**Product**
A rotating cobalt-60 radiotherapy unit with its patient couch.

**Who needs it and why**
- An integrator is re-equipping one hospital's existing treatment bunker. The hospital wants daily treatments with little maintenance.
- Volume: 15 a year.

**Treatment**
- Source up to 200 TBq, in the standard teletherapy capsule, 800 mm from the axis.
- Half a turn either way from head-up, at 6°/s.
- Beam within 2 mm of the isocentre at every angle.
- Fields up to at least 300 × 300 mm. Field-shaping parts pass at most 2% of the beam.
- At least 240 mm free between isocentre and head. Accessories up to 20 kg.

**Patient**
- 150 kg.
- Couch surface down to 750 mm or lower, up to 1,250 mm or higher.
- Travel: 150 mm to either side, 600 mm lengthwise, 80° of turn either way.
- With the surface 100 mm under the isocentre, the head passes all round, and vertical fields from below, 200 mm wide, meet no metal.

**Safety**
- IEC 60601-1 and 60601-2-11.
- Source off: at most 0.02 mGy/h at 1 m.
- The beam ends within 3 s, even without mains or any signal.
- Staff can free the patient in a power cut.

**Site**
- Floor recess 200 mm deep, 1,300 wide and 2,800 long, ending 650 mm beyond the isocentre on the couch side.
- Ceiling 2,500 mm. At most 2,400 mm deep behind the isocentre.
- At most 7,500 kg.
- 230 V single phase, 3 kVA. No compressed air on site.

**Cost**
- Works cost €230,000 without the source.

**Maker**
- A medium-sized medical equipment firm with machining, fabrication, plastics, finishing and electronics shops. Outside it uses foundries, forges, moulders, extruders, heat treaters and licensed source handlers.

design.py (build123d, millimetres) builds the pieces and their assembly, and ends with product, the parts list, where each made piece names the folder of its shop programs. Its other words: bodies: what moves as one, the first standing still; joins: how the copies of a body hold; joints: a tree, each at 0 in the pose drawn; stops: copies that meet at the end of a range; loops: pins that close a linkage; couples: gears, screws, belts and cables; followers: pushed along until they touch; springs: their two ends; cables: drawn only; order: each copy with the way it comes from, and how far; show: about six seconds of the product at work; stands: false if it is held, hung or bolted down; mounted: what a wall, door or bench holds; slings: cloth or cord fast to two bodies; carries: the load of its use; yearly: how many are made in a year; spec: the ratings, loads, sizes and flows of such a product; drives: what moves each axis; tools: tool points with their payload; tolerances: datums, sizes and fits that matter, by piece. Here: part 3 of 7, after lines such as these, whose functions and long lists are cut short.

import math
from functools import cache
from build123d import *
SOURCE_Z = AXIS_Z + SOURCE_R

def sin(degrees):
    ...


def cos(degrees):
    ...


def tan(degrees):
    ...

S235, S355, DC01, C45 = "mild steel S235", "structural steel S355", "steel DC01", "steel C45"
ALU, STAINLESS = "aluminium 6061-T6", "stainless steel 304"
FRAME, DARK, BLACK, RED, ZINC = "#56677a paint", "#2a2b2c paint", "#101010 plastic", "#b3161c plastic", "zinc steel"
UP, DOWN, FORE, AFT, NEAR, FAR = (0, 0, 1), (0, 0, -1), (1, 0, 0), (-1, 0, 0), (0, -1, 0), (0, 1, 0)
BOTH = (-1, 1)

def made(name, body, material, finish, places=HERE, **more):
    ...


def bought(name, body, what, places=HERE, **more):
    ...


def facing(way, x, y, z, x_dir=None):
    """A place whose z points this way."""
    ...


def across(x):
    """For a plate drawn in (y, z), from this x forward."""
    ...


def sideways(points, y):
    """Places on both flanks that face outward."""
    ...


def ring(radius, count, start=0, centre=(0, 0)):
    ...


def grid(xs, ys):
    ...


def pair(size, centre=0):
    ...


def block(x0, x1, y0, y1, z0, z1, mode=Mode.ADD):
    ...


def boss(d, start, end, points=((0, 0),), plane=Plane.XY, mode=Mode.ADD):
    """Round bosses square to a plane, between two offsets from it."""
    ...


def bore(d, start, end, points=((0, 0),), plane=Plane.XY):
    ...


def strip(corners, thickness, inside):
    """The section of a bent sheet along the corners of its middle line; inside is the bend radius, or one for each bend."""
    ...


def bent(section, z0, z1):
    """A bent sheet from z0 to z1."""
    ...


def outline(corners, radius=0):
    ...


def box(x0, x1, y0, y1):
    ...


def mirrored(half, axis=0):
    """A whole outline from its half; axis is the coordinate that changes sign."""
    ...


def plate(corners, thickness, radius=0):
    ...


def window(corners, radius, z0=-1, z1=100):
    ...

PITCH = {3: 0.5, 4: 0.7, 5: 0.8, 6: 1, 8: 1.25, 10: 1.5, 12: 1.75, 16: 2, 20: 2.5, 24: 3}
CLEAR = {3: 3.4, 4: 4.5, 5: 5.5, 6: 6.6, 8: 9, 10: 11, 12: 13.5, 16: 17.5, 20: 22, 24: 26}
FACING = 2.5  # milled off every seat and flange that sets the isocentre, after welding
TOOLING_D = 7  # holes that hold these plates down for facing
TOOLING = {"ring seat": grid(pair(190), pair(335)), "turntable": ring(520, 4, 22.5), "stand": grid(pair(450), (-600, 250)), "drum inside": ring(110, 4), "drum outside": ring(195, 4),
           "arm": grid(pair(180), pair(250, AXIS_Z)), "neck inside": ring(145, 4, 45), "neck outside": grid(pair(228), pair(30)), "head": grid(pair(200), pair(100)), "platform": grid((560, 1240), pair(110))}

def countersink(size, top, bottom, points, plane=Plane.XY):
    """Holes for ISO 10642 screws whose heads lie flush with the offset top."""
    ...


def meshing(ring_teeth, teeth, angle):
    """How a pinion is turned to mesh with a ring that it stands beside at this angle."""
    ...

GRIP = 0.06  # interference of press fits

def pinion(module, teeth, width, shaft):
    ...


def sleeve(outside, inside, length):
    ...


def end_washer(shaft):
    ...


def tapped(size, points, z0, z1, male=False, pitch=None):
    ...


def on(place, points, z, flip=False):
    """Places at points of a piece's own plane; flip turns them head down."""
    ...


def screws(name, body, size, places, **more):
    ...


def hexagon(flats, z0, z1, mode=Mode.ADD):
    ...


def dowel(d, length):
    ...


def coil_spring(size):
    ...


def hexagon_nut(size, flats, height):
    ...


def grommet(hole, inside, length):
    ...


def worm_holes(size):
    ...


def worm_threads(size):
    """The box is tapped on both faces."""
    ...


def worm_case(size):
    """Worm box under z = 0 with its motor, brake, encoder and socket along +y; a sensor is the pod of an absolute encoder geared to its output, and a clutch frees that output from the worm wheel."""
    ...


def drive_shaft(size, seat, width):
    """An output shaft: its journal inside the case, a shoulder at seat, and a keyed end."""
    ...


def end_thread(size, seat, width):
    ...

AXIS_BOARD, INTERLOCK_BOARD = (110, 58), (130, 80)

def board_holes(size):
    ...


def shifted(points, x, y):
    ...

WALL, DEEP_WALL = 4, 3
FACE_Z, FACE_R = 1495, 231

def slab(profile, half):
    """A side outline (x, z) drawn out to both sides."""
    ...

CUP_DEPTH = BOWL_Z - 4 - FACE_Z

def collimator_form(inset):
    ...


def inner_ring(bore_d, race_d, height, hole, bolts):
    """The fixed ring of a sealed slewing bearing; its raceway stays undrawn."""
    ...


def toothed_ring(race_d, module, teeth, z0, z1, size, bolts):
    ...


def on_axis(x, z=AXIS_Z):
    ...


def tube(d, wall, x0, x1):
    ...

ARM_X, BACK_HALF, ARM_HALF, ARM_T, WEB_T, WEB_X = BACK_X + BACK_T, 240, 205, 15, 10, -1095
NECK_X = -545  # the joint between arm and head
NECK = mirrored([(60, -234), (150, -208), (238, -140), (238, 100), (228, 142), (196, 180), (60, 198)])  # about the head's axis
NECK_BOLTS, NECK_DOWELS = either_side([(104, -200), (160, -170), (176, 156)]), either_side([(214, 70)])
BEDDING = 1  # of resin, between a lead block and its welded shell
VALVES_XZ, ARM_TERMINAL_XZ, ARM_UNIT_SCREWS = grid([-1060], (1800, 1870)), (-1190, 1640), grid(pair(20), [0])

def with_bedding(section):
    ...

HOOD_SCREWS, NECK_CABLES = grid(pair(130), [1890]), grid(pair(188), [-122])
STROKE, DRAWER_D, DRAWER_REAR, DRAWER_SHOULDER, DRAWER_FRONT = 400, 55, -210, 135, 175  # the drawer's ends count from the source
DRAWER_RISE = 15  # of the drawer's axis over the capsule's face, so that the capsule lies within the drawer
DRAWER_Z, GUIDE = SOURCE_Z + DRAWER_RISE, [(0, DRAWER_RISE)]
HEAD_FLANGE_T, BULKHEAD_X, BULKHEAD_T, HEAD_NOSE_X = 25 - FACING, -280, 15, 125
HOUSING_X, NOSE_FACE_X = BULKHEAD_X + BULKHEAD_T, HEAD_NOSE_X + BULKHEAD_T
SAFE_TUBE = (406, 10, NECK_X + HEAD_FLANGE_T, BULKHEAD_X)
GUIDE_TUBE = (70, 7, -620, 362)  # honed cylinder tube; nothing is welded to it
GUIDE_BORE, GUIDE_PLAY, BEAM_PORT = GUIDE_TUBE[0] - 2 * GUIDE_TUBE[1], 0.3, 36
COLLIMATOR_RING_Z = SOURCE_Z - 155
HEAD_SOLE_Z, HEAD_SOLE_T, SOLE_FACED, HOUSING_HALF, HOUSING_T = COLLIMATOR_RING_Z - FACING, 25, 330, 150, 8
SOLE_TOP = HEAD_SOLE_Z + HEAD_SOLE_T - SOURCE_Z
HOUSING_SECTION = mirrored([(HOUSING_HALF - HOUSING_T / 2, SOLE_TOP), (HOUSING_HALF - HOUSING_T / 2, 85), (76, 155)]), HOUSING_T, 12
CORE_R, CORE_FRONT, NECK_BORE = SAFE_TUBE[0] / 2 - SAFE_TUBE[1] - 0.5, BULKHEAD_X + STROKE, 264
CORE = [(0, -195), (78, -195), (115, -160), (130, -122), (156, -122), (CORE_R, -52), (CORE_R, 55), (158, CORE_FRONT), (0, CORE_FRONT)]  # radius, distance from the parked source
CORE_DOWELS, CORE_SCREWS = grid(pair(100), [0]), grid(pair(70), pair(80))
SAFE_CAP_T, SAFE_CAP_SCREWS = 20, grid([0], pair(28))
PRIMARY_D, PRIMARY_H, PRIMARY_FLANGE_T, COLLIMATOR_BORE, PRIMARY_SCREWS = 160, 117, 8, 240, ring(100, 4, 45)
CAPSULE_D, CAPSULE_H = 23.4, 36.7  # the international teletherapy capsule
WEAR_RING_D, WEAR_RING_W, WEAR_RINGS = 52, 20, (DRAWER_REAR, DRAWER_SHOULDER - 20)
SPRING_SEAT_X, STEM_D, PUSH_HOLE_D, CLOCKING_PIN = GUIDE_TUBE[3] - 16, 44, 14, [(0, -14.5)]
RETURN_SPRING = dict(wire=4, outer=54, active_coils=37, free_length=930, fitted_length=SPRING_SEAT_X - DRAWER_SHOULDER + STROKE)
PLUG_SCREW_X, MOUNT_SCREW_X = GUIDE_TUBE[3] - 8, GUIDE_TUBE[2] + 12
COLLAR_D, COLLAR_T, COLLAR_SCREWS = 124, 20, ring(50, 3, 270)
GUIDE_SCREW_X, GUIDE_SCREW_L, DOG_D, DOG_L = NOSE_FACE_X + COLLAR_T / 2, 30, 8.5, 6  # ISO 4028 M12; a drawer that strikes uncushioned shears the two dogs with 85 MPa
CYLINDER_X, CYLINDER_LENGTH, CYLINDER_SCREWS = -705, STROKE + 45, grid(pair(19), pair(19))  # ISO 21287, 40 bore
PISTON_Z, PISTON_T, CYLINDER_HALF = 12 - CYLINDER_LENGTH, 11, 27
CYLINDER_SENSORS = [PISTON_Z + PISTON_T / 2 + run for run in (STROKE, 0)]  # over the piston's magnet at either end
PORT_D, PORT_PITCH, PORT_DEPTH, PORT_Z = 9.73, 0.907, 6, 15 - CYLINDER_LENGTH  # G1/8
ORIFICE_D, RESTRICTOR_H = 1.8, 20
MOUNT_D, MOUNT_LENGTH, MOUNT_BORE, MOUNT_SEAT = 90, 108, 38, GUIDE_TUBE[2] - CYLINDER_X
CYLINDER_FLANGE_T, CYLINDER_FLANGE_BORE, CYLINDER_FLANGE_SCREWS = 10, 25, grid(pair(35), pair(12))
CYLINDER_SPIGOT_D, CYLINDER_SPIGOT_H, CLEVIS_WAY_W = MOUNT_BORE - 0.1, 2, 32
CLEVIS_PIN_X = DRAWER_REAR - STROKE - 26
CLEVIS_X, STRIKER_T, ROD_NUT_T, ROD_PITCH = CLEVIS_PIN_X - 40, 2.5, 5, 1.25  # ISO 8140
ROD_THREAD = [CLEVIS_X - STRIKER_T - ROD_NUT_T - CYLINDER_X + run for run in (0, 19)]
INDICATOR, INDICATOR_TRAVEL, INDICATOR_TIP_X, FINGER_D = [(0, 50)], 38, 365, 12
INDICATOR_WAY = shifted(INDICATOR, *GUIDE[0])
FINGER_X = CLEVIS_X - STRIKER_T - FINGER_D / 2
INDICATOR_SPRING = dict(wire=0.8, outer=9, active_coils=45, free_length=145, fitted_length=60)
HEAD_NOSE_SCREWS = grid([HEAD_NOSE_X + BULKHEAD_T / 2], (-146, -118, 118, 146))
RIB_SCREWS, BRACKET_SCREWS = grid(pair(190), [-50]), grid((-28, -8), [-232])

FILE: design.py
BOWL_POSTS = [(281 * cos(a), 281 * sin(a)) for a in (-90, -35, 35, 90)]
FINE_MODULE, FINE_PINION, COLLIMATOR_TEETH = 2, 20, 200
COLLIMATOR_MESH = FINE_MODULE * (COLLIMATOR_TEETH + FINE_PINION) / 2
COLLIMATOR_INNER_BOLTS, COLLIMATOR_OUTER_BOLTS = ring(135, 8, 22.5), ring(178, 8, 22.5)
SMALL_DRIVE = dict(box=72, depth=55, square=56, screw=5, motor=52, length=150, shaft=14, sensor=30)
COLLIMATOR_SEAT, SMALL_FACE = HEAD_SOLE_T + 9, 18  # of the pinion
BAND_SCREW_Z = 1972
SLIP_R, SLIP_W, SLIP_H, SLIP_LEAD_ANGLE, SMALL_GROMMET_D = 252, 12, 28, 225, 14
BRUSH_R, BRUSH_ANGLE, BRUSH_HALF, BRUSH_CHEEK = SLIP_R + 17, 235, 52, 8
SLIP_TRACKS, SLIP_PITCH, BRUSH_WIRE_D, BRUSH_PRESS = 9, 2.7, 0.8, 0.6  # each wire bears on its track with 0.5 N and follows the ring's run-out
BRUSH_WIRE_R = SLIP_R + (SLIP_W + BRUSH_WIRE_D) / 2 - BRUSH_PRESS
BRUSH_TURN, BRUSH_SCREWS, SLIP_SCREWS = Rot(0, 0, BRUSH_ANGLE), grid([BRUSH_R], pair(18)), ring(SLIP_R, 6, 15)
SOLE_CABLE, COLLIMATOR_CABLE = ring(BRUSH_R, 1, BRUSH_ANGLE)[0], ring(SLIP_R, 1, SLIP_LEAD_ANGLE)[0]


def turned(profile, mode=Mode.ADD, at=Location()):
    add(at * Solid.revolve(Plane.XZ * outline(profile).face(), 360, Axis.Z), mode=mode)


def make_head_flange():
    with BuildPart() as flange:
        plate(NECK, HEAD_FLANGE_T, 12)
        boss(SAFE_TUBE[0] + 2, 0, HEAD_FLANGE_T)
        bore(CLEAR[20], 0, HEAD_FLANGE_T, NECK_BOLTS)
        bore(16, 0, 15, NECK_DOWELS)
        bore(NECK_BORE, 0, HEAD_FLANGE_T)
        bore(24, 0, HEAD_FLANGE_T, NECK_CABLES)
        bore(TOOLING_D, 0, HEAD_FLANGE_T, TOOLING["neck inside"] + TOOLING["neck outside"])
    return flange.part


def make_diamond_dowel():
    """The second dowel of core and neck, whose holes can't be reamed together: its two lands stand square to the line between the dowels"""
    with BuildPart() as pin:
        plate([(6, 0), (0, 10.4), (-6, 0), (0, -10.4)], 30)
        add(dowel(15.9, 30), mode=Mode.INTERSECT)
        add(dowel(16.03, 15))
    return pin.part


def make_safe_tube():
    with BuildPart() as shell:
        tube(*SAFE_TUBE)
        bore(6, -SAFE_TUBE[0], 0, shifted(SAFE_CAP_SCREWS, 0, -STROKE - SAFE_TUBE[2]), Plane.XZ)
    return shell.part


def make_safe_cap():
    """Makes up, over the parked source, for the heavy alloy that the capsule's pocket takes away; its rear slopes with the hood."""
    inside, half, slope = SAFE_TUBE[0] / 2, 108, 7
    with BuildPart() as cap:
        boss(2 * (inside + SAFE_CAP_T), *pair(half))
        bore(2 * inside, *pair(half))
        block(*pair(90), 0, 2 * inside, *pair(half), Mode.INTERSECT)
        split(bisect_by=Plane((0, inside + SAFE_CAP_T, -36), z_dir=(0, cos(slope), -sin(slope))), keep=Keep.BOTTOM)
        countersink(6, -inside - SAFE_CAP_T, 1 - inside, SAFE_CAP_SCREWS, Plane.XZ)
    return cap.part


def make_guide_tube():
    with BuildPart() as guide:
        tube(*GUIDE_TUBE)
        bore(BEAM_PORT, 0, 50, [(0, -GUIDE_TUBE[2])], Plane.XZ)
        for d, x in ((CLEAR[6], PLUG_SCREW_X), (8, MOUNT_SCREW_X), (DOG_D, GUIDE_SCREW_X)):
            bore(d, *pair(50), [(0, x - GUIDE_TUBE[2])], Plane.YZ)
    return guide.part


def make_guide_collar():
    """Two dog-point screws key the tube to it, in holes that are reamed once the source has been set on the collimator's axis."""
    with BuildPart() as collar:
        add(sleeve(COLLAR_D, GUIDE_TUBE[0] + 0.1, COLLAR_T))
        bore(CLEAR[6], 0, COLLAR_T, COLLAR_SCREWS + INDICATOR)
        bore(12, *pair(COLLAR_D), [(0, COLLAR_T / 2)], Plane.YZ)
    return collar.part


def make_guide_screw():
    with BuildPart() as screw:
        boss(12, 0, GUIDE_SCREW_L - DOG_L)
        boss(DOG_D - 0.04, -DOG_L, 0)
        hexagon(6, GUIDE_SCREW_L - DOG_L - 6, GUIDE_SCREW_L, Mode.SUBTRACT)
    return screw.part


def make_bulkhead():
    """Its corners are cut back to let a long key reach the neck's bolts."""
    with BuildPart() as wall:
        plate(mirrored([(42, -248), (60, -200), (130, -165), (216, -60), (216, 70), (130, 166), (50, 208)]), BULKHEAD_T, 12)
        bore(GUIDE_TUBE[0] + 0.4, 0, BULKHEAD_T, GUIDE)
        bore(9, 0, BULKHEAD_T, INDICATOR_WAY)
        bore(16, 0, BULKHEAD_T, CORE_DOWELS)
        countersink(12, BULKHEAD_T, 0, CORE_SCREWS)
        bore(5, 0, BULKHEAD_T, RIB_SCREWS + BRACKET_SCREWS)
    return wall.part


def make_head_nose():
    with BuildPart() as wall:
        plate(mirrored([(160, SOLE_TOP), (160, -68), (208, -68), (208, -32), (160, 16), (160, 90), (80, 170)]), BULKHEAD_T)
        bore(GUIDE_TUBE[0] + 2, 0, BULKHEAD_T, GUIDE)
        bore(8, -SOLE_TOP - 22, -SOLE_TOP, [(y, x - HEAD_NOSE_X) for x, y in HEAD_NOSE_SCREWS], Plane.XZ)
        bore(6, 0, BULKHEAD_T, shifted(COLLAR_SCREWS, *GUIDE[0]))
        bore(9, 0, BULKHEAD_T, INDICATOR_WAY)
        bore(5, 0, BULKHEAD_T, RIB_SCREWS)
    return wall.part


def make_head_sole():
    with BuildPart() as sole:
        plate(mirrored([(HOUSING_X, 162), (-200, 235), (-30, 293), (30, 293), (244, 172), (268, 60)], 1), HEAD_SOLE_T)
        bore(PRIMARY_D, 0, HEAD_SOLE_T)
        bore(SOLE_FACED, 0, FACING)
        bore(TOOLING_D, 0, HEAD_SOLE_T, TOOLING["head"])
        countersink(8, 0, HEAD_SOLE_T, HEAD_NOSE_SCREWS)
        bore(8, 0, HEAD_SOLE_T, COLLIMATOR_INNER_BOLTS + PRIMARY_SCREWS)
        bore(5, 0, HEAD_SOLE_T, BOWL_POSTS)
        bore(22, 0, HEAD_SOLE_T, [(0, -COLLIMATOR_MESH)])
        countersink(5, 0, HEAD_SOLE_T, shifted(worm_holes(SMALL_DRIVE), 0, -COLLIMATOR_MESH))
        bore(SMALL_GROMMET_D, 0, HEAD_SOLE_T, [SOLE_CABLE])
        bore(CLEAR[5], 0, HEAD_SOLE_T, BRUSH_SCREWS, Plane(BRUSH_TURN))
    return sole.part


def make_head_housing():
    with BuildPart() as housing:
        bent(HOUSING_SECTION, HOUSING_X, HEAD_NOSE_X)
        bore(5, *pair(HOUSING_HALF), [(BAND_SCREW_Z - SOURCE_Z, 0)], Plane.YZ)
    return housing.part


def make_shield_core():
    """Two dowels and four screws in the bulkhead carry it and keep it from turning, clear of the guide tube and the indicator's rod."""
    with BuildPart() as core:
        turned(CORE)
        bore(GUIDE_TUBE[0] + 2, CORE[0][1], CORE_FRONT, GUIDE)
        bore(8, CORE[0][1], CORE_FRONT, INDICATOR_WAY)
        bore(16, CORE_FRONT - 16, CORE_FRONT, CORE_DOWELS)
        bore(12, CORE_FRONT - 22, CORE_FRONT, CORE_SCREWS)
        bore(16, CORE[0][1], CORE[0][1] + 20, grid(pair(54), [0]))  # for lifting eyes
    return core.part


def make_primary_collimator():
    """Its body is centred in the head's sole, and its flange centres the collimator's bearing."""
    body, flange = PRIMARY_D / 2 - 0.03, COLLIMATOR_BORE / 2 - 0.03
    with BuildPart() as primary:
        turned([(65, -PRIMARY_FLANGE_T), (flange, -PRIMARY_FLANGE_T), (flange, 0), (body, 0), (body, PRIMARY_H - 4), (body - 4, PRIMARY_H), (19, PRIMARY_H), (41, 21), (65, 21)])
        countersink(8, -PRIMARY_FLANGE_T, 0, PRIMARY_SCREWS)
    return primary.part


def make_head_lead():
    with BuildPart() as lead:
        add(Solid.extrude(Pos(0, 0, HOUSING_X) * outline(HOUSING_SECTION[0]).face(), (0, 0, HEAD_NOSE_X - HOUSING_X - BEDDING)))
        add(Solid.extrude(Pos(0, 0, BULKHEAD_X) * strip(*with_bedding(HOUSING_SECTION)).face(), (0, 0, 600)), mode=Mode.SUBTRACT)
        bore(GUIDE_TUBE[0] + 4, BULKHEAD_X, HEAD_NOSE_X, GUIDE)
        bore(10, BULKHEAD_X, HEAD_NOSE_X, INDICATOR_WAY)
        bore(PRIMARY_D + 6, SOURCE_Z - COLLIMATOR_RING_Z - PRIMARY_H - 2, 200, plane=Plane.XZ)
        bore(BEAM_PORT + 6, 0, 200, plane=Plane.XZ)
        bore(16, HEAD_NOSE_X - 30, HEAD_NOSE_X, grid(pair(105), [70]))  # cast-in sockets for a lifting bar
    return lead.part

def make_source_drawer():
    """The capsule rests on a shoulder, under a circlip; the tang floats in the clevis."""
    pin = CLEVIS_PIN_X + STROKE
    with BuildPart() as drawer:
        boss(DRAWER_D, DRAWER_REAR, DRAWER_SHOULDER)
        boss(STEM_D, DRAWER_SHOULDER, DRAWER_FRONT)  # centres the spring
        block(*pair(4.5), *pair(10), pin - 12, DRAWER_REAR)
        bore(10.5, *pair(5), [(0, pin - 0.25)], Plane.YZ)
        add([Pos(0, 0, z) * sleeve(GUIDE_BORE, WEAR_RING_D, WEAR_RING_W) for z in WEAR_RINGS], mode=Mode.SUBTRACT)
        bore(8.2, DRAWER_FRONT - 12, DRAWER_FRONT, CLOCKING_PIN)
        add(Solid.make_cone(6, 4, 3.5, Plane((*CLOCKING_PIN[0], DRAWER_FRONT), z_dir=DOWN)), mode=Mode.SUBTRACT)  # leads the clocking pin in
        bore(6, DRAWER_FRONT - 10, DRAWER_FRONT, grid(pair(15), [0]))  # for the loading tool
        shoulder = Plane.XZ.offset(DRAWER_RISE)
        bore(CAPSULE_D + 0.2, -DRAWER_D, 0, plane=shoulder)
        bore(24, -DRAWER_D, -CAPSULE_H, plane=shoulder)
        bore(25.2, -CAPSULE_H - 1.3, -CAPSULE_H, plane=shoulder)  # DIN 472, 24
        add(Solid.make_cone(10.5, 13.5, DRAWER_D / 2 + 1 - DRAWER_RISE, shoulder), mode=Mode.SUBTRACT)
    return drawer.part


def split_ring(outside, inside, length):
    with BuildPart() as hoop:
        add(sleeve(outside, inside, length))
        block(0, outside, *pair(1.5), 0, length, Mode.SUBTRACT)
    return hoop.part


def make_wear_ring():
    with BuildPart() as bush:
        add(sleeve(GUIDE_BORE - GUIDE_PLAY, WEAR_RING_D - GRIP, WEAR_RING_W))
        chamfer(bush.edges().filter_by(GeomType.CIRCLE), 0.5)
    return bush.part


def make_source_capsule():
    with BuildPart() as source:
        boss(CAPSULE_D, 0, CAPSULE_H)
    return source.part


def make_capsule_clip():
    return split_ring(25.2, 20, 1.2)


def make_return_spring():
    return coil_spring(RETURN_SPRING)


def make_drawer_plug():
    """Seats the spring and stops the drawer, which its pin turns square to the port; a stuck drawer is pushed home by hand through its bore."""
    with BuildPart() as plug:
        boss(STEM_D, DRAWER_FRONT, SPRING_SEAT_X)
        boss(GUIDE_BORE - GUIDE_PLAY, SPRING_SEAT_X, GUIDE_TUBE[3])
        chamfer(plug.edges().sort_by(Axis.Z)[0], 1)
        bore(PUSH_HOLE_D, DRAWER_FRONT, GUIDE_TUBE[3])
        bore(8, DRAWER_FRONT, DRAWER_FRONT + 14, CLOCKING_PIN)
        for start in (-GUIDE_BORE / 2, GUIDE_BORE / 2 - 11):
            bore(6, start, start + 11, [(0, PLUG_SCREW_X)], Plane.YZ)
    return plug.part


def make_air_cylinder():
    with BuildPart() as barrel:
        for z in (-30, -CYLINDER_LENGTH):
            block(*pair(CYLINDER_HALF), *pair(CYLINDER_HALF), z, z + 30)
        fillet(barrel.edges().filter_by(Axis.Z), 4)
        boss(46, 30 - CYLINDER_LENGTH, -30)
        for z in CYLINDER_SENSORS:
            block(*pair(29), -4, 4, *pair(15, z))  # two sensors at each end, one on either side
        boss(12, 24, 38, [(0, -20)], Plane.XZ)  # the rod's side breathes through a filter
        bore(PORT_D, CYLINDER_HALF - PORT_DEPTH, CYLINDER_HALF, [(0, PORT_Z)], Plane.XZ)
        bore(40, PISTON_Z, -20)
        bore(12.1, -20, 0)
        bore(6, -16, 0, CYLINDER_SCREWS)
    return barrel.part


def make_port_restrictor():
    """Its fixed orifice sets the drawer's speed both ways, and can't be turned shut"""
    with BuildPart() as fitting:
        hexagon(14, 0, RESTRICTOR_H)
        boss(PORT_D, 1 - PORT_DEPTH, 0)
        bore(6, 0, RESTRICTOR_H)
        bore(ORIFICE_D, -PORT_DEPTH, 0)
    return fitting.part


def make_piston_rod():
    with BuildPart() as rod:
        boss(39.9, PISTON_Z, PISTON_Z + PISTON_T)
        boss(12, PISTON_Z + PISTON_T, ROD_THREAD[0])
        boss(10, *ROD_THREAD)
    return rod.part


FINGER_SLOT, FINGER_SLOT_W = [FINGER_X - CYLINDER_X + run for run in (-1, INDICATOR_TRAVEL - 0.25)], FINGER_D + 0.5
CLEVIS_WAY = box(*pair(CLEVIS_WAY_W / 2), -CYLINDER_FLANGE_T, MOUNT_SEAT - 3)


def make_cylinder_mount():
    """Stays on the guide tube, which centres it. Unpinned, the cylinder comes 3 back with its flange, drops out of the open underside and swings out of the hand hole;
    the shoulder meanwhile keeps the drawer in the safe."""
    with BuildPart() as cup:
        boss(MOUNT_D, CYLINDER_FLANGE_T, MOUNT_LENGTH)
        bore(MOUNT_BORE, 0, MOUNT_SEAT)
        bore(GUIDE_TUBE[0] + 0.1, MOUNT_SEAT, MOUNT_LENGTH)
        bore(6, 0, CYLINDER_FLANGE_T + 14, CYLINDER_FLANGE_SCREWS)
        extrude(Plane.XZ * outline(CLEVIS_WAY, CLEVIS_WAY_W / 4), MOUNT_D, mode=Mode.SUBTRACT)
        for d, x in ((CLEAR[8], MOUNT_SCREW_X), (22, CLEVIS_PIN_X)):
            bore(d, *pair(MOUNT_D), [(0, x - CYLINDER_X)], Plane.YZ)
        with BuildSketch(Plane.XZ):
            with Locations((0, sum(FINGER_SLOT) / 2)):
                SlotCenterToCenter(FINGER_SLOT[1] - FINGER_SLOT[0], FINGER_SLOT_W, rotation=90)
        extrude(amount=-MOUNT_D, mode=Mode.SUBTRACT)
    return cup.part


def make_cylinder_flange():
    with BuildPart() as flange:
        boss(MOUNT_D, 0, CYLINDER_FLANGE_T)
        boss(CYLINDER_SPIGOT_D, CYLINDER_FLANGE_T, CYLINDER_FLANGE_T + CYLINDER_SPIGOT_H)
        bore(CYLINDER_FLANGE_BORE, 0, CYLINDER_FLANGE_T + CYLINDER_SPIGOT_H)
        countersink(6, CYLINDER_FLANGE_T, 0, CYLINDER_SCREWS)
        bore(CLEAR[6], 0, CYLINDER_FLANGE_T, CYLINDER_FLANGE_SCREWS)
    return flange.part


VALVE_PORTS, VALVE_H = {"out": -15, "in": 15, "coil": 48}, 38


def make_source_valve():
    with BuildPart() as valve:
        block(-30, 30, *pair(16), 0, 26)
        block(30, 65, *pair(14), 1, 30)
        boss(14, 26, VALVE_H, grid(VALVE_PORTS.values(), [0]))
        boss(12, -45, -30, [(0, 13)], Plane.YZ)  # open exhaust
        bore(5, 0, 12, ARM_UNIT_SCREWS)
    return valve.part


def make_arm_terminal():
    with BuildPart() as terminal:
        block(*pair(45), *pair(18), 0, 22)
        block(*pair(38), *pair(8), 22, 30)
        bore(5, 0, 12, ARM_UNIT_SCREWS)
    return terminal.part


def make_rod_nut():
    return hexagon_nut(10, 16, ROD_NUT_T)


def make_striker_washer():
    return sleeve(30, 10.5, STRIKER_T)


def make_rod_clevis():
    pin = CLEVIS_PIN_X - CLEVIS_X
    with BuildPart() as clevis:
        block(*pair(10), *pair(10), 0, pin + 12)
        block(*pair(5), *pair(10), pin - 20, pin + 12, Mode.SUBTRACT)
        bore(10, 0, pin - 24)
        bore(10, *pair(10), [(0, pin)], Plane.YZ)
    return clevis.part


def make_clevis_pin():
    with BuildPart() as pin:
        boss(9.98, -13, 10)
        boss(14, 10, 12)
        add(Pos(0, 0, -11.1) * sleeve(10, 9.6, 1.1), mode=Mode.SUBTRACT)  # DIN 471, 10
    return pin.part


def make_clevis_clip():
    return split_ring(13, 9.6, 1)


def make_indicator_rod():
    with BuildPart() as rod:
        boss(6, FINGER_X - FINGER_D / 2, INDICATOR_TIP_X)
        chamfer(rod.edges().sort_by(Axis.Z)[-1], 1.5)
    return rod.part


def make_indicator_finger():
    with BuildPart() as finger:
        boss(FINGER_D, 11, INDICATOR[0][1] + 8)
        bore(6, *pair(FINGER_D), INDICATOR, Plane.YZ)
    return finger.part


def make_indicator_spring():
    return coil_spring(INDICATOR_SPRING)


def make_indicator_collar():
    with BuildPart() as collar:
        add(sleeve(12, 6, 8))
        bore(4, -6, 0, [(0, 4)], Plane.XZ)
    return collar.part


def in_head(x):
    return on_axis(x, SOURCE_Z)


def in_guide(x, rise=0):
    return on_axis(x, DRAWER_Z + rise)


def heavy_alloy(name, body, places, grams, **more):
    bought(name, body, f"{name.lower()} of sintered tungsten heavy alloy, ASTM B777 class 4", places, finish="steel", grams=grams, **more)


CYLINDER = "cushioned air cylinder ISO 21287 40 x 400, non-rotating rod, with two changeover reed sensors at each end"
CYLINDER_AT, INDICATOR_SPRING_AT = in_guide(CYLINDER_X), in_guide(NOSE_FACE_X + COLLAR_T, INDICATOR[0][1])
INDICATOR_COLLAR_AT = INDICATOR_SPRING_AT * Pos(0, 0, INDICATOR_SPRING["fitted_length"])
made("Head sole", "gantry", S235, FRAME, [Pos(0, 0, HEAD_SOLE_Z)])
heavy_alloy("Primary collimator", "gantry", [Pos(0, 0, COLLIMATOR_RING_Z)], 37700)
screws("Primary screw", "gantry", "ISO10642 M8x25", on(Location(), PRIMARY_SCREWS, COLLIMATOR_RING_Z - PRIMARY_FLANGE_T, True))
made("Head housing", "gantry", S235, FRAME, [in_head(0)])
made("Bulkhead", "gantry", S235, FRAME, [in_head(BULKHEAD_X)])
made("Head nose", "gantry", S235, FRAME, [in_head(HEAD_NOSE_X)])
made("Guide tube", "gantry", STAINLESS, "stainless steel", [in_guide(GUIDE_TUBE[2])])
made("Guide collar", "gantry", C45, "blackened steel", [in_guide(NOSE_FACE_X)])
screws("Collar screw", "gantry", "ISO4762 M6x30", on(in_guide(NOSE_FACE_X), COLLAR_SCREWS, COLLAR_T))
bought("Guide screw", "gantry", "dog-point set screw ISO 4028 M12 x 30", sideways([(GUIDE_SCREW_X, DRAWER_Z)], GUIDE_TUBE[0] / 2), finish="blackened steel", grams=22, threads=tapped(12, [(0, 0)], 0, GUIDE_SCREW_L - DOG_L, True))
heavy_alloy("Shield core", "gantry", [in_head(-STROKE)], 498700, threads=tapped(12, CORE_SCREWS, CORE_FRONT, CORE_FRONT - 22))
bought("Core dowel", "gantry", "ISO2338 16x30", on(in_head(BULKHEAD_X), CORE_DOWELS[:1], BULKHEAD_T - 30))
screws("Core screw", "gantry", "ISO10642 M12x35", on(in_head(BULKHEAD_X), CORE_SCREWS, BULKHEAD_T))
made("Safe tube", "gantry", S235, FRAME, [in_head(SAFE_TUBE[2])])
bought("Safe cap", "gantry", "cast lead shield, saddle", [in_head(-STROKE)], material="lead", finish="grey paint", grams=8800)
screws("Safe cap screw", "gantry", "ISO10642 M6x30", [Pos(x - STROKE, y, SOURCE_Z + SAFE_TUBE[0] / 2 + SAFE_CAP_T) for y, x in SAFE_CAP_SCREWS])
made("Head flange", "gantry", S235, FRAME, [in_head(NECK_X)])
screws("Head nose screw", "gantry", "ISO10642 M8x45", on(Location(), HEAD_NOSE_SCREWS, HEAD_SOLE_Z, True))
bought("Head lead", "gantry", "cast lead shield, beam block", [in_head(0)], material="lead", finish="grey paint", grams=283000)
screws("Head bolt", "gantry", "ISO4762 M20x50", on(in_head(NECK_X), NECK_BOLTS, HEAD_FLANGE_T))
bought("Neck dowel", "gantry", "ISO2338 16x30", on(in_head(NECK_X), NECK_DOWELS[:1], -16))
bought("Diamond dowel", "gantry", "hardened diamond locating pin, shank 16 r6, 15.9 over its lands, 30 long", on(in_head(BULKHEAD_X), CORE_DOWELS[1:], BULKHEAD_T, True) + on(in_head(NECK_X), NECK_DOWELS[1:], -16), finish="steel", material=C45)
made("Cylinder mount", "gantry", C45, "blackened steel", [CYLINDER_AT])
screws("Mount screw", "gantry", "ISO4762 M8x16", sideways([(MOUNT_SCREW_X, DRAWER_Z)], MOUNT_D / 2))
bought("Air cylinder", "gantry", CYLINDER, [CYLINDER_AT], finish="aluminium", grams=1500,
       threads=[*tapped(6, CYLINDER_SCREWS, 0, -16), {"male": False, "d": PORT_D, "pitch": PORT_PITCH, "from": [0, -CYLINDER_HALF, PORT_Z], "to": [0, PORT_DEPTH - CYLINDER_HALF, PORT_Z]}])
bought("Port restrictor", "gantry", f"compression fitting G1/8 for 8 mm pipe, with a fixed orifice of {ORIFICE_D}", [facing(DOWN, CYLINDER_X + PORT_Z, 0, DRAWER_Z - CYLINDER_HALF)], finish="brass", material="brass CW617N",
       threads=tapped(PORT_D, [(0, 0)], 0, 1 - PORT_DEPTH, True, PORT_PITCH))
bought("Piston rod", "drawer", CYLINDER, [CYLINDER_AT], finish="chrome", grams=510, threads=tapped(10, [(0, 0)], *ROD_THREAD, True, ROD_PITCH))
made("Cylinder flange", "gantry", C45, "blackened steel", [CYLINDER_AT])
screws("Cylinder screw", "gantry", "ISO10642 M6x20", on(CYLINDER_AT, CYLINDER_SCREWS, CYLINDER_FLANGE_T))
screws("Cylinder flange screw", "gantry", "ISO4762 M6x20", on(CYLINDER_AT, CYLINDER_FLANGE_SCREWS, 0, True))
ARM_UNITS_AT = [facing(NEAR, x, ARM_HALF, z) for x, z in (*VALVES_XZ, ARM_TERMINAL_XZ)]
bought("Source valve", "gantry", "piloted 3/2 solenoid air valve G1/8 24 V 2 W, 500 l/min, vented at rest by its spring", ARM_UNITS_AT[:2], finish="aluminium", grams=220, threads=tapped(5, ARM_UNIT_SCREWS, 0, 12))
bought("Arm terminal", "gantry", "plug-in distributor block 24 V 6 A, 12 ways", ARM_UNITS_AT[2:], finish="light grey plastic", grams=120, threads=tapped(5, ARM_UNIT_SCREWS, 0, 12))
screws("Valve screw", "gantry", "ISO4762 M5x25", [p for at in ARM_UNITS_AT for p in on(at, ARM_UNIT_SCREWS, -ARM_T, True)])
bought("Rod nut", "drawer", "ISO4035 M10x1.25", [in_guide(CLEVIS_X - STRIKER_T - ROD_NUT_T)])
bought("Striker washer", "drawer", "large washer ISO 7093, 10.5 x 30", [in_guide(CLEVIS_X - STRIKER_T)], finish=ZINC, material=S235)
bought("Rod clevis", "drawer", "rod clevis ISO 8140 M10x1.25", [in_guide(CLEVIS_X)], finish=ZINC, grams=95, threads=tapped(10, [(0, 0)], 0, 16, pitch=ROD_PITCH))
bought("Clevis pin", "drawer", "grooved clevis pin 10 x 23", [facing(NEAR, CLEVIS_PIN_X, 0, DRAWER_Z)], finish=ZINC, grams=16)
bought("Clevis clip", "drawer", "circlip DIN 471 10 x 1", [facing(FAR, CLEVIS_PIN_X, 10.05, DRAWER_Z)], finish="blackened steel", material="spring steel", flexible=True)
heavy_alloy("Source drawer", "drawer", [in_guide(-STROKE)], 15750)
bought("Wear ring", "drawer", "guide bush of graphite bronze 56 x 52 x 20", [in_guide(x - STROKE) for x in WEAR_RINGS], finish="bronze", material="phosphor bronze")
bought("Source capsule", "drawer", "sealed cobalt-60 source, 20 mm (a dummy at the works)", [Pos(-STROKE, 0, SOURCE_Z)], finish="stainless steel", grams=125)
bought("Capsule clip", "drawer", "stainless circlip DIN 472 24 x 1.2", [Pos(-STROKE, 0, SOURCE_Z + CAPSULE_H)], finish="stainless steel", material="stainless spring steel 301", flexible=True)
made("Return spring", "gantry", "spring steel", "steel", [in_guide(DRAWER_SHOULDER - STROKE)])
made("Drawer plug", "gantry", C45, "blackened steel", [in_guide(0)])
bought("Clocking pin", "gantry", "ISO2338 8x24", on(in_guide(DRAWER_FRONT), CLOCKING_PIN, -10))
screws("Plug screw", "gantry", "ISO4762 M6x16", sideways([(PLUG_SCREW_X, DRAWER_Z)], GUIDE_TUBE[0] / 2))
bought("Indicator rod", "indicator", "bright steel rod 6 h9 with M6 end, red tip", [in_guide(0, INDICATOR[0][1])], finish="#b3161c paint", grams=235, threads=tapped(6, [(0, 0)], *pair(-FINGER_D / 2, FINGER_X), True))
made("Indicator finger", "indicator", STAINLESS, "stainless steel", [Pos(FINGER_X, 0, DRAWER_Z)])
made("Indicator spring", "gantry", "spring steel", "steel", [INDICATOR_SPRING_AT])
bought("Indicator collar", "indicator", "shaft collar DIN 705 A 6", [INDICATOR_COLLAR_AT], finish=ZINC, grams=5, threads=[{"male": False, "d": 4, "pitch": PITCH[4], "from": [0, 6, 4], "to": [0, 3, 4]}])
screws("Indicator screw", "indicator", "ISO4026 M4x5", [INDICATOR_COLLAR_AT * facing(FAR, 0, 8, 4)])

# ---------------------------------------------------------------- Collimator
COLLIMATOR_RING_H, COLLIMATOR_T = 40, 12
COLLIMATOR_RING_AT = facing(DOWN, 0, 0, COLLIMATOR_RING_Z)
COLLIMATOR_Z = COLLIMATOR_RING_Z - COLLIMATOR_RING_H - COLLIMATOR_T
UPPER_Z, LOWER_Z = SOURCE_Z - 248, SOURCE_Z - 323  # the middles of the Y and the X jaws
JAW_LENGTH, JAW_HALF, JAW_H, JAW_OPEN = 114, 102, 60, 25  # a jaw passes 0.4% of the beam, a trimmer 1.6%
ROD_Y, ROD_D, BUSH_D = 88, 16, 18
END_X, END_T, END_HALF = 216, 10, 110
JAW_DRIVE = dict(box=40, depth=26, square=31, screw=3, motor=24, length=48, shaft=8, sensor=22)
HANGER_T, HANGER_HALF, NUT_T = 6, 40, 10
TRIMMER_H, TRIMMER_W, TRIMMER_HALF, TRIMMER_Z = 45, 60, 110, {UPPER_Z: SOURCE_Z - 403, LOWER_Z: SOURCE_Z - 459}
TRIMMER_BEVEL = 6  # its upper edge is flush with its jaw's face, so that it trims every field up to 350 x 350
JAW_TRAVEL = END_X - JAW_LENGTH - HANGER_T
FACE_POSTS = grid(pair(152), pair(148))
QUARTERS = [Rot(0, 0, a) for a in (0, 180, 90, 270)]
JAWS, JAW_LEVELS = ["jaw X1", "jaw X2", "jaw Y1", "jaw Y2"], [LOWER_Z, LOWER_Z, UPPER_Z, UPPER_Z]
END_SCREWS = grid([END_X + END_T / 2], (-70, -28, 28, 70))
HANGER_SCREWS_Y, TRIMMER_SCREWS = pair(25), grid([32], pair(25))
# The lamp is as far from the mirror as the source is, so that its image lies in the source.
MIRROR_DEPTH, MIRROR_TILT, MIRROR_SCREWS = 165, 35, grid([0], pair(74))
LAMP_X, LAMP_Z = MIRROR_DEPTH * sin(2 * MIRROR_TILT), SOURCE_Z - MIRROR_DEPTH * (1 + cos(2 * MIRROR_TILT))
LAMP_SCREWS = grid([200], pair(50))
RIM_GUARD_LEAD, RAIL_GUARD_LEAD = (-212, 0), (3, 60)


def other_level(level):
    return UPPER_Z + LOWER_Z - level


def four_ways(points):
    return [p for x, y in points for p in ((x, y), (-x, y), (y, x), (y, -x))]


def make_collimator_inner_ring():
    return inner_ring(COLLIMATOR_BORE, 315, 30, CLEAR[8], COLLIMATOR_INNER_BOLTS)


def make_collimator_outer_ring():
    return toothed_ring(315, FINE_MODULE, COLLIMATOR_TEETH, 8, COLLIMATOR_RING_H, 8, COLLIMATOR_OUTER_BOLTS)


def make_collimator_gearmotor():
    return worm_case(SMALL_DRIVE)


def make_collimator_drive_shaft():
    return drive_shaft(SMALL_DRIVE, COLLIMATOR_SEAT, SMALL_FACE)


def make_small_pinion():
    return pinion(FINE_MODULE, FINE_PINION, SMALL_FACE, SMALL_DRIVE["shaft"])


def make_small_end_washer():
    return end_washer(SMALL_DRIVE["shaft"])


def make_collimator_plate():
    with BuildPart() as top:
        boss(2 * SLIP_R + 22, 0, COLLIMATOR_T)
        window(mirrored([(-62, 62), (62, 62), (62, 30), (140, 16)], 1), 8)  # for the beam, and for the light on its way to the mirror
        countersink(8, 0, COLLIMATOR_T, COLLIMATOR_OUTER_BOLTS)
        bore(CLEAR[5], 0, COLLIMATOR_T, FACE_POSTS)
        bore(CLEAR[6], 0, COLLIMATOR_T, four_ways(END_SCREWS))
        bore(4, 0, COLLIMATOR_T, LAMP_SCREWS + MIRROR_SCREWS + SLIP_SCREWS)
        bore(SMALL_GROMMET_D, 0, COLLIMATOR_T, [COLLIMATOR_CABLE])
    return top.part


def make_slip_ring():
    """Takes the jaws' supply, the bus and the touch guards' loop on to the collimator, so that no cable flexes there."""
    with BuildPart() as rotor:
        add(sleeve(2 * SLIP_R + SLIP_W, 2 * SLIP_R - SLIP_W, SLIP_H))
        bore(CLEAR[4], 0, SLIP_H, SLIP_SCREWS)
    return rotor.part


BRUSH_FOOT = COLLIMATOR_Z + COLLIMATOR_T + 2 - HEAD_SOLE_Z
BRUSH_WIRES = [(BRUSH_WIRE_R, BRUSH_FOOT + SLIP_PITCH * (k + 1)) for k in range(SLIP_TRACKS)]


def make_brush_block():
    """Hangs under the head's sole; the wires, potted in its two cheeks, press on the ring."""
    with BuildPart() as holder:
        block(SLIP_R, BRUSH_R + 10, *pair(BRUSH_HALF), BRUSH_FOOT, 0)
        bore(2 * SLIP_R + SLIP_W + 2, BRUSH_FOOT, 0)
        block(SLIP_R, BRUSH_WIRE_R + 3, *pair(BRUSH_HALF - BRUSH_CHEEK), BRUSH_FOOT, 0, Mode.SUBTRACT)
        bore(BRUSH_WIRE_D + 0.05, *pair(BRUSH_HALF), BRUSH_WIRES, Plane.XZ)
        bore(5, -12, 0, BRUSH_SCREWS)
    return holder.part


def make_brush_wire():
    with BuildPart() as wire:
        boss(BRUSH_WIRE_D, *pair(BRUSH_HALF), plane=Plane.XZ)
    return wire.part


def make_small_grommet():
    return grommet(SMALL_GROMMET_D, 9.5, 12)


def make_end_plate():
    levels = (LOWER_Z, UPPER_Z)
    with BuildPart() as end:
        plate(box(*pair(END_HALF), LOWER_Z - 28, COLLIMATOR_Z), END_T)
        bore(ROD_D, 0, END_T, grid(pair(ROD_Y), levels))
        bore(11, 0, END_T, grid([0], levels))
        for span in ((-END_HALF, -ROD_Y), (ROD_Y, END_HALF)):
            bore(4, *span, grid(levels, [END_T / 2]), Plane.YZ)
        for level in levels:
            countersink(3, 0, END_T, shifted(worm_holes(JAW_DRIVE), 0, level))
        bore(3, 0, END_T, shifted(board_holes(AXIS_BOARD), 0, UPPER_Z))
        bore(6, -COLLIMATOR_Z, 15 - COLLIMATOR_Z, [(y, END_T / 2) for _, y in END_SCREWS], Plane.XZ)
    return end.part


def make_jaw_rod():
    """The circlip in its middle is the stop of the closed jaws."""
    with BuildPart() as rod:
        boss(ROD_D - 0.03, *pair(END_X + END_T))
        boss(ROD_D + 6, *pair(0.5))
    return rod.part


def make_jaw():
    """Drawn closed, about its middle level; the flat faces of a pair meet over their whole height."""
    with BuildPart() as jaw:
        block(0, JAW_LENGTH, *pair(JAW_HALF), *pair(JAW_H / 2))
        bore(BUSH_D, 0, JAW_LENGTH, grid(pair(ROD_Y), [0]), Plane.YZ)
        bore(ROD_D + 8, 0, 0.5, grid(pair(ROD_Y), [0]), Plane.YZ)
        bore(6, JAW_LENGTH - 15, JAW_LENGTH, grid(HANGER_SCREWS_Y, [0]), Plane.YZ)
    return jaw.part


def make_jaw_bush():
    """Its bore closes by the grip as it is pressed in, and then leaves the rod 0.06 to bend in."""
    return sleeve(BUSH_D + GRIP, ROD_D + 0.03 + GRIP, 20)


def hanger_section(level):
    upright, foot = JAW_LENGTH + HANGER_T / 2, TRIMMER_Z[level] - HANGER_T / 2
    return [(upright, UPPER_Z + 14), (upright, foot), (12, foot)], HANGER_T, 8


def hanger(level):
    """Carries the jaw's nut and its trimmer; drawn in (x, z)."""
    with BuildPart() as bracket:
        bent(hanger_section(level), *pair(HANGER_HALF))
        countersink(6, JAW_LENGTH + HANGER_T, JAW_LENGTH, grid([level], HANGER_SCREWS_Y), Plane.YZ)
        bore(11, JAW_LENGTH, END_X, [(other_level(level), 0)], Plane.YZ)
        countersink(4, JAW_LENGTH + HANGER_T, JAW_LENGTH, grid([other_level(level)], pair(20)), Plane.YZ)
        bore(CLEAR[6], -TRIMMER_Z[level], 0, TRIMMER_SCREWS, Plane.XZ)
    return bracket.part


def make_x_hanger():
    return hanger(LOWER_Z)


def make_y_hanger():
    return hanger(UPPER_Z)


def make_jaw_nut():
    with BuildPart() as nut:
        block(*pair(28), *pair(10), 0, NUT_T)
        bore(8, 0, NUT_T)
        bore(4, 0, NUT_T, grid(pair(20), [0]))
    return nut.part


def make_trimmer():
    with BuildPart() as trimmer:
        add(slab(outline([(TRIMMER_H * tan(TRIMMER_BEVEL), 0), (TRIMMER_W, 0), (TRIMMER_W, TRIMMER_H), (0, TRIMMER_H)]), TRIMMER_HALF))
        bore(6, 0, 11, TRIMMER_SCREWS)
    return trimmer.part


def make_jaw_gearmotor():
    return worm_case(JAW_DRIVE)


JAW_SCREW_LENGTH = END_X + END_T - JAW_LENGTH + NUT_T


def make_jaw_lead_screw():
    with BuildPart() as screw:
        boss(1.5 * JAW_DRIVE["shaft"] - 0.1, 0.1 - 0.8 * JAW_DRIVE["depth"], -0.1)
        boss(8, -0.1, JAW_SCREW_LENGTH)
    return screw.part


POST_D, POST_LENGTH = 16, COLLIMATOR_Z - FACE_Z - WALL


def make_face_post():
    with BuildPart() as post:
        boss(POST_D, 0, POST_LENGTH)
        bore(5, 0, 16)
        bore(5, POST_LENGTH - 16, POST_LENGTH)
    return post.part


def make_field_lamp():
    """Hangs under the plate; its wide holes let it be set until light and beam agree."""
    aim = Plane((LAMP_X, 0, LAMP_Z - COLLIMATOR_Z), x_dir=FAR, z_dir=(-sin(2 * MIRROR_TILT), 0, cos(2 * MIRROR_TILT)))
    with BuildPart() as lamp:
        block(190, 210, *pair(58), -3, 0)
        block(LAMP_X + 5, 210, *pair(14), -24, 0)
        boss(12, -9, 0, plane=aim)
        bore(CLEAR[5], -3, 0, LAMP_SCREWS)
    return lamp.part


def make_field_mirror():
    rise, half = SOURCE_Z - MIRROR_DEPTH - COLLIMATOR_Z - COLLIMATOR_T, 48
    low, high = [(x, rise + x * tan(MIRROR_TILT)) for x in (-46, 34)]
    with BuildPart() as frame:
        add(slab(outline([low, *shifted([low, high], 0, 0.5), (high[0], low[1])]), half + 2))
        add(slab(outline([low, high, (high[0], low[1])]), half), mode=Mode.SUBTRACT)
        for side in BOTH:
            block(*pair(15), *sorted((side * half, side * 82)), 0, 3)
        bore(CLEAR[4], 0, 3, MIRROR_SCREWS)
    return frame.part


BEAM_WINDOW = outline(box(*pair(110), *pair(110)), 10)
GUARD_LEADS = [RIM_GUARD_LEAD, *((side * (FACE_POSTS[-1][0] + RAIL_GUARD_LEAD[0]), side * RAIL_GUARD_LEAD[1]) for side in BOTH)]


def make_collimator_cover():
    with BuildPart() as cover:
        add(collimator_form(0))
        add(collimator_form(WALL), mode=Mode.SUBTRACT)
        split(bisect_by=Plane.XY.offset(CUP_DEPTH), keep=Keep.BOTTOM)
        extrude(BEAM_WINDOW, 2 * WALL, mode=Mode.SUBTRACT)
        bore(CLEAR[5], 0, 2 * WALL, FACE_POSTS + GUARD_LEADS)
    return cover.part


CROSS_HAIR = [((-100, 0), (100, 0)), ((0, -100), (0, 100))]


def make_cross_hair_window():
    with BuildPart() as film:
        plate(box(*pair(125), *pair(125)), 1, 10)
    return film.part


TRAY_Z, RAIL_BLOCK_Y, RAIL_BLOCK_T, RAIL_BLOCK_SCREWS = -8.5, -119, 10, grid([0], pair(8))
RAIL_TIE_W, RAIL_TIE_HALF, RAIL_TIE_SHIFT = 12, FACE_POSTS[-1][0] - 16, -15
RAIL_SECTION, RAIL_HALF = [(-16, 0), (-16, -5), (-8, -5), (-8, -12), (-16, -12), (-16, -16), (14, -16), (14, 0)], 172


def make_accessory_rail():
    """Its groove takes a wedge or block tray 6 thick."""
    with BuildPart() as rail:
        add(slab(outline(RAIL_SECTION), RAIL_HALF))
        countersink(5, -16, 0, [(0, y) for _, y in FACE_POSTS[:2]])
        bore(6, -9, 14, [(0, TRAY_Z)], Plane.YZ)
        bore(CLEAR[5], -16, 0, [RAIL_GUARD_LEAD])
        bore(4, -16, 0, mirrored(shifted(RAIL_BLOCK_SCREWS, 0, RAIL_BLOCK_Y), 1))
    return rail.part


def make_rail_block():
    """A buffer under the mouth of each rail."""
    with BuildPart() as buffer:
        plate(box(*pair(16), *pair(22)), RAIL_BLOCK_T, 3)
        countersink(4, 0, RAIL_BLOCK_T, RAIL_BLOCK_SCREWS)
        bore(CLEAR[4], *pair(16), [(RAIL_TIE_SHIFT, RAIL_BLOCK_T / 2)], Plane.YZ)
    return buffer.part


def make_rail_tie():
    """The bright bar across the rails' mouth, outside the largest field."""
    with BuildPart() as tie:
        block(*pair(RAIL_TIE_W / 2), *pair(RAIL_BLOCK_T / 2), *pair(RAIL_TIE_HALF))
        for start in (-RAIL_TIE_HALF, RAIL_TIE_HALF - 11):
            bore(4, start, start + 11)
    return tie.part


def make_rail_guard():
    """The lowest thing on the head: it opens the stop loop at 30 N, and gives 6 more while the lift stops in 3."""
    with BuildPart() as edge:
        block(-14, 14, *pair(92), -18, 0)
        fillet(edge.edges().filter_by(Axis.Y).group_by(Axis.Z)[0], 8)
        boss(5, 0, 16 + WALL, [RAIL_GUARD_LEAD])
    return edge.part


def make_rim_guard():
    """Round the edge of the cover that leads when the gantry swings; it is thin under the face, where the trays pass."""
    with BuildPart() as bumper:
        with BuildSketch(Plane.XZ):
            add(outline([(FACE_R - 26, -4), (FACE_R + 10, -4), (FACE_R + 14, 24), (FACE_R - 26, 24)], 3))
        revolve(axis=Axis.Z)
        add(collimator_form(0), mode=Mode.SUBTRACT)
        for x in pair(FACE_POSTS[-1][0]):
            block(*pair(17, x), *pair(RAIL_HALF + 1), -5, 0.5, Mode.SUBTRACT)
        boss(5, 0, WALL, [RIM_GUARD_LEAD])
    return bumper.part


def make_tray_plunger():
    """Its pin springs into a notch of the tray, which then can't slide out as the gantry turns"""
    with BuildPart() as plunger:
        boss(4, -27, -20)
        boss(6, -20, 0)
        hexagon(8, 0, 4)
        boss(12, 4, 16)
    return plunger.part


COLLIMATOR_RING = "sealed crossed-roller slewing ring bearing 404 x 240 x 40, module 2, 200 teeth"
COLLIMATOR_MOTOR = "self-locking worm geared motor 24 V 20 W 3000 rpm, 300:1, with encoder and multiturn absolute output encoder"
JAW_MOTOR = "worm geared motor 24 V 15 W 145 rpm with encoder, multiturn absolute output encoder and M8 lead screw"
COLLIMATOR_MOTOR_AT = COLLIMATOR_RING_AT * Pos(0, COLLIMATOR_MESH, FACING - HEAD_SOLE_T)
COLLIMATOR_SHAFT_AT = COLLIMATOR_MOTOR_AT * meshing(COLLIMATOR_TEETH, FINE_PINION, 90)
OPENED = [turn * Pos(JAW_OPEN, 0, 0) for turn in QUARTERS]
JAW_MOTORS_AT = [turn * facing(AFT, END_X + END_T, 0, other_level(level), UP) for turn, level in zip(QUARTERS, JAW_LEVELS)]
JAW_NUTS_AT = [at * facing(FORE, JAW_LENGTH - NUT_T, 0, other_level(level)) for at, level in zip(OPENED, JAW_LEVELS)]
bought("Collimator inner ring", "gantry", COLLIMATOR_RING, [COLLIMATOR_RING_AT], finish="blackened steel", grams=7500)
bought("Collimator outer ring", "collimator", COLLIMATOR_RING, [COLLIMATOR_RING_AT], finish="blackened steel", grams=11500, threads=tapped(8, COLLIMATOR_OUTER_BOLTS, COLLIMATOR_RING_H, 8))
screws("Collimator ring bolt", "gantry", "ISO4762 M8x50", on(COLLIMATOR_RING_AT, COLLIMATOR_INNER_BOLTS, 30))
bought("Collimator gearmotor", "gantry", COLLIMATOR_MOTOR, [COLLIMATOR_MOTOR_AT * Rot(0, 0, -90)], finish=DARK, grams=1500, threads=worm_threads(SMALL_DRIVE))
bought("Collimator drive shaft", "collimator pinion", COLLIMATOR_MOTOR, [COLLIMATOR_SHAFT_AT], finish="steel", grams=200, threads=end_thread(SMALL_DRIVE, COLLIMATOR_SEAT, SMALL_FACE))
screws("Collimator motor screw", "gantry", "ISO10642 M5x35", on(COLLIMATOR_MOTOR_AT, worm_holes(SMALL_DRIVE), HEAD_SOLE_T))
made("Collimator plate", "collimator", S235, ZINC, [Pos(0, 0, COLLIMATOR_Z)])
screws("Collimator plate screw", "collimator", "ISO10642 M8x30", on(Location(), COLLIMATOR_OUTER_BOLTS, COLLIMATOR_Z, True))
made("End plate", "collimator", S235, ZINC, [turn * across(END_X) for turn in QUARTERS])
screws("End plate screw", "collimator", "ISO4762 M6x25", [p for turn in QUARTERS for p in on(turn, END_SCREWS, COLLIMATOR_Z + COLLIMATOR_T)])
bought("Jaw rod", "collimator", "hard-chromed guide rod 16 f7 x 452 with a circlip in its middle", [QUARTERS[k] * facing(FORE, 0, y, JAW_LEVELS[k]) for k in (0, 2) for y in pair(ROD_Y)], finish="chrome", material="hardened shaft steel")
screws("Rod screw", "collimator", "ISO4026 M4x12", [turn * p for turn, level in zip(QUARTERS, JAW_LEVELS) for p in sideways([(END_X + END_T / 2, level)], ROD_Y + ROD_D / 2 + 12)])
heavy_alloy("Jaw", JAWS, [at * Pos(0, 0, level) for at, level in zip(OPENED, JAW_LEVELS)], 24700,
            threads=[{"male": False, "d": 6, "pitch": PITCH[6], "from": [JAW_LENGTH, y, 0], "to": [JAW_LENGTH - 15, y, 0]} for y in HANGER_SCREWS_Y])
bought("Jaw bush", JAWS, "wrapped bronze plain bush 16 x 18 x 20, F8 once pressed in", [at * facing(way, x, y, level) for at, level in zip(OPENED, JAW_LEVELS) for way, x in ((AFT, 21), (FORE, JAW_LENGTH - 20)) for y in pair(ROD_Y)], finish="bronze", material="phosphor bronze")
made("X hanger", JAWS[:2], S355, ZINC, [at * Plane.XZ.location for at in OPENED[:2]])
made("Y hanger", JAWS[2:], S355, ZINC, [at * Plane.XZ.location for at in OPENED[2:]])

screws("Hanger screw", JAWS, "ISO10642 M6x20", [at * facing(FORE, JAW_LENGTH + HANGER_T, y, level) for at, level in zip(OPENED, JAW_LEVELS) for y in HANGER_SCREWS_Y])
made("Jaw nut", JAWS, "phosphor bronze", "bronze", JAW_NUTS_AT)
screws("Jaw nut screw", JAWS, "ISO10642 M4x14", [p for at in JAW_NUTS_AT for p in on(at, grid(pair(20), [0]), NUT_T + HANGER_T)])
heavy_alloy("Trimmer", JAWS, [at * Pos(0, 0, TRIMMER_Z[level]) for at, level in zip(OPENED, JAW_LEVELS)], 10500, threads=tapped(6, TRIMMER_SCREWS, 0, 11))
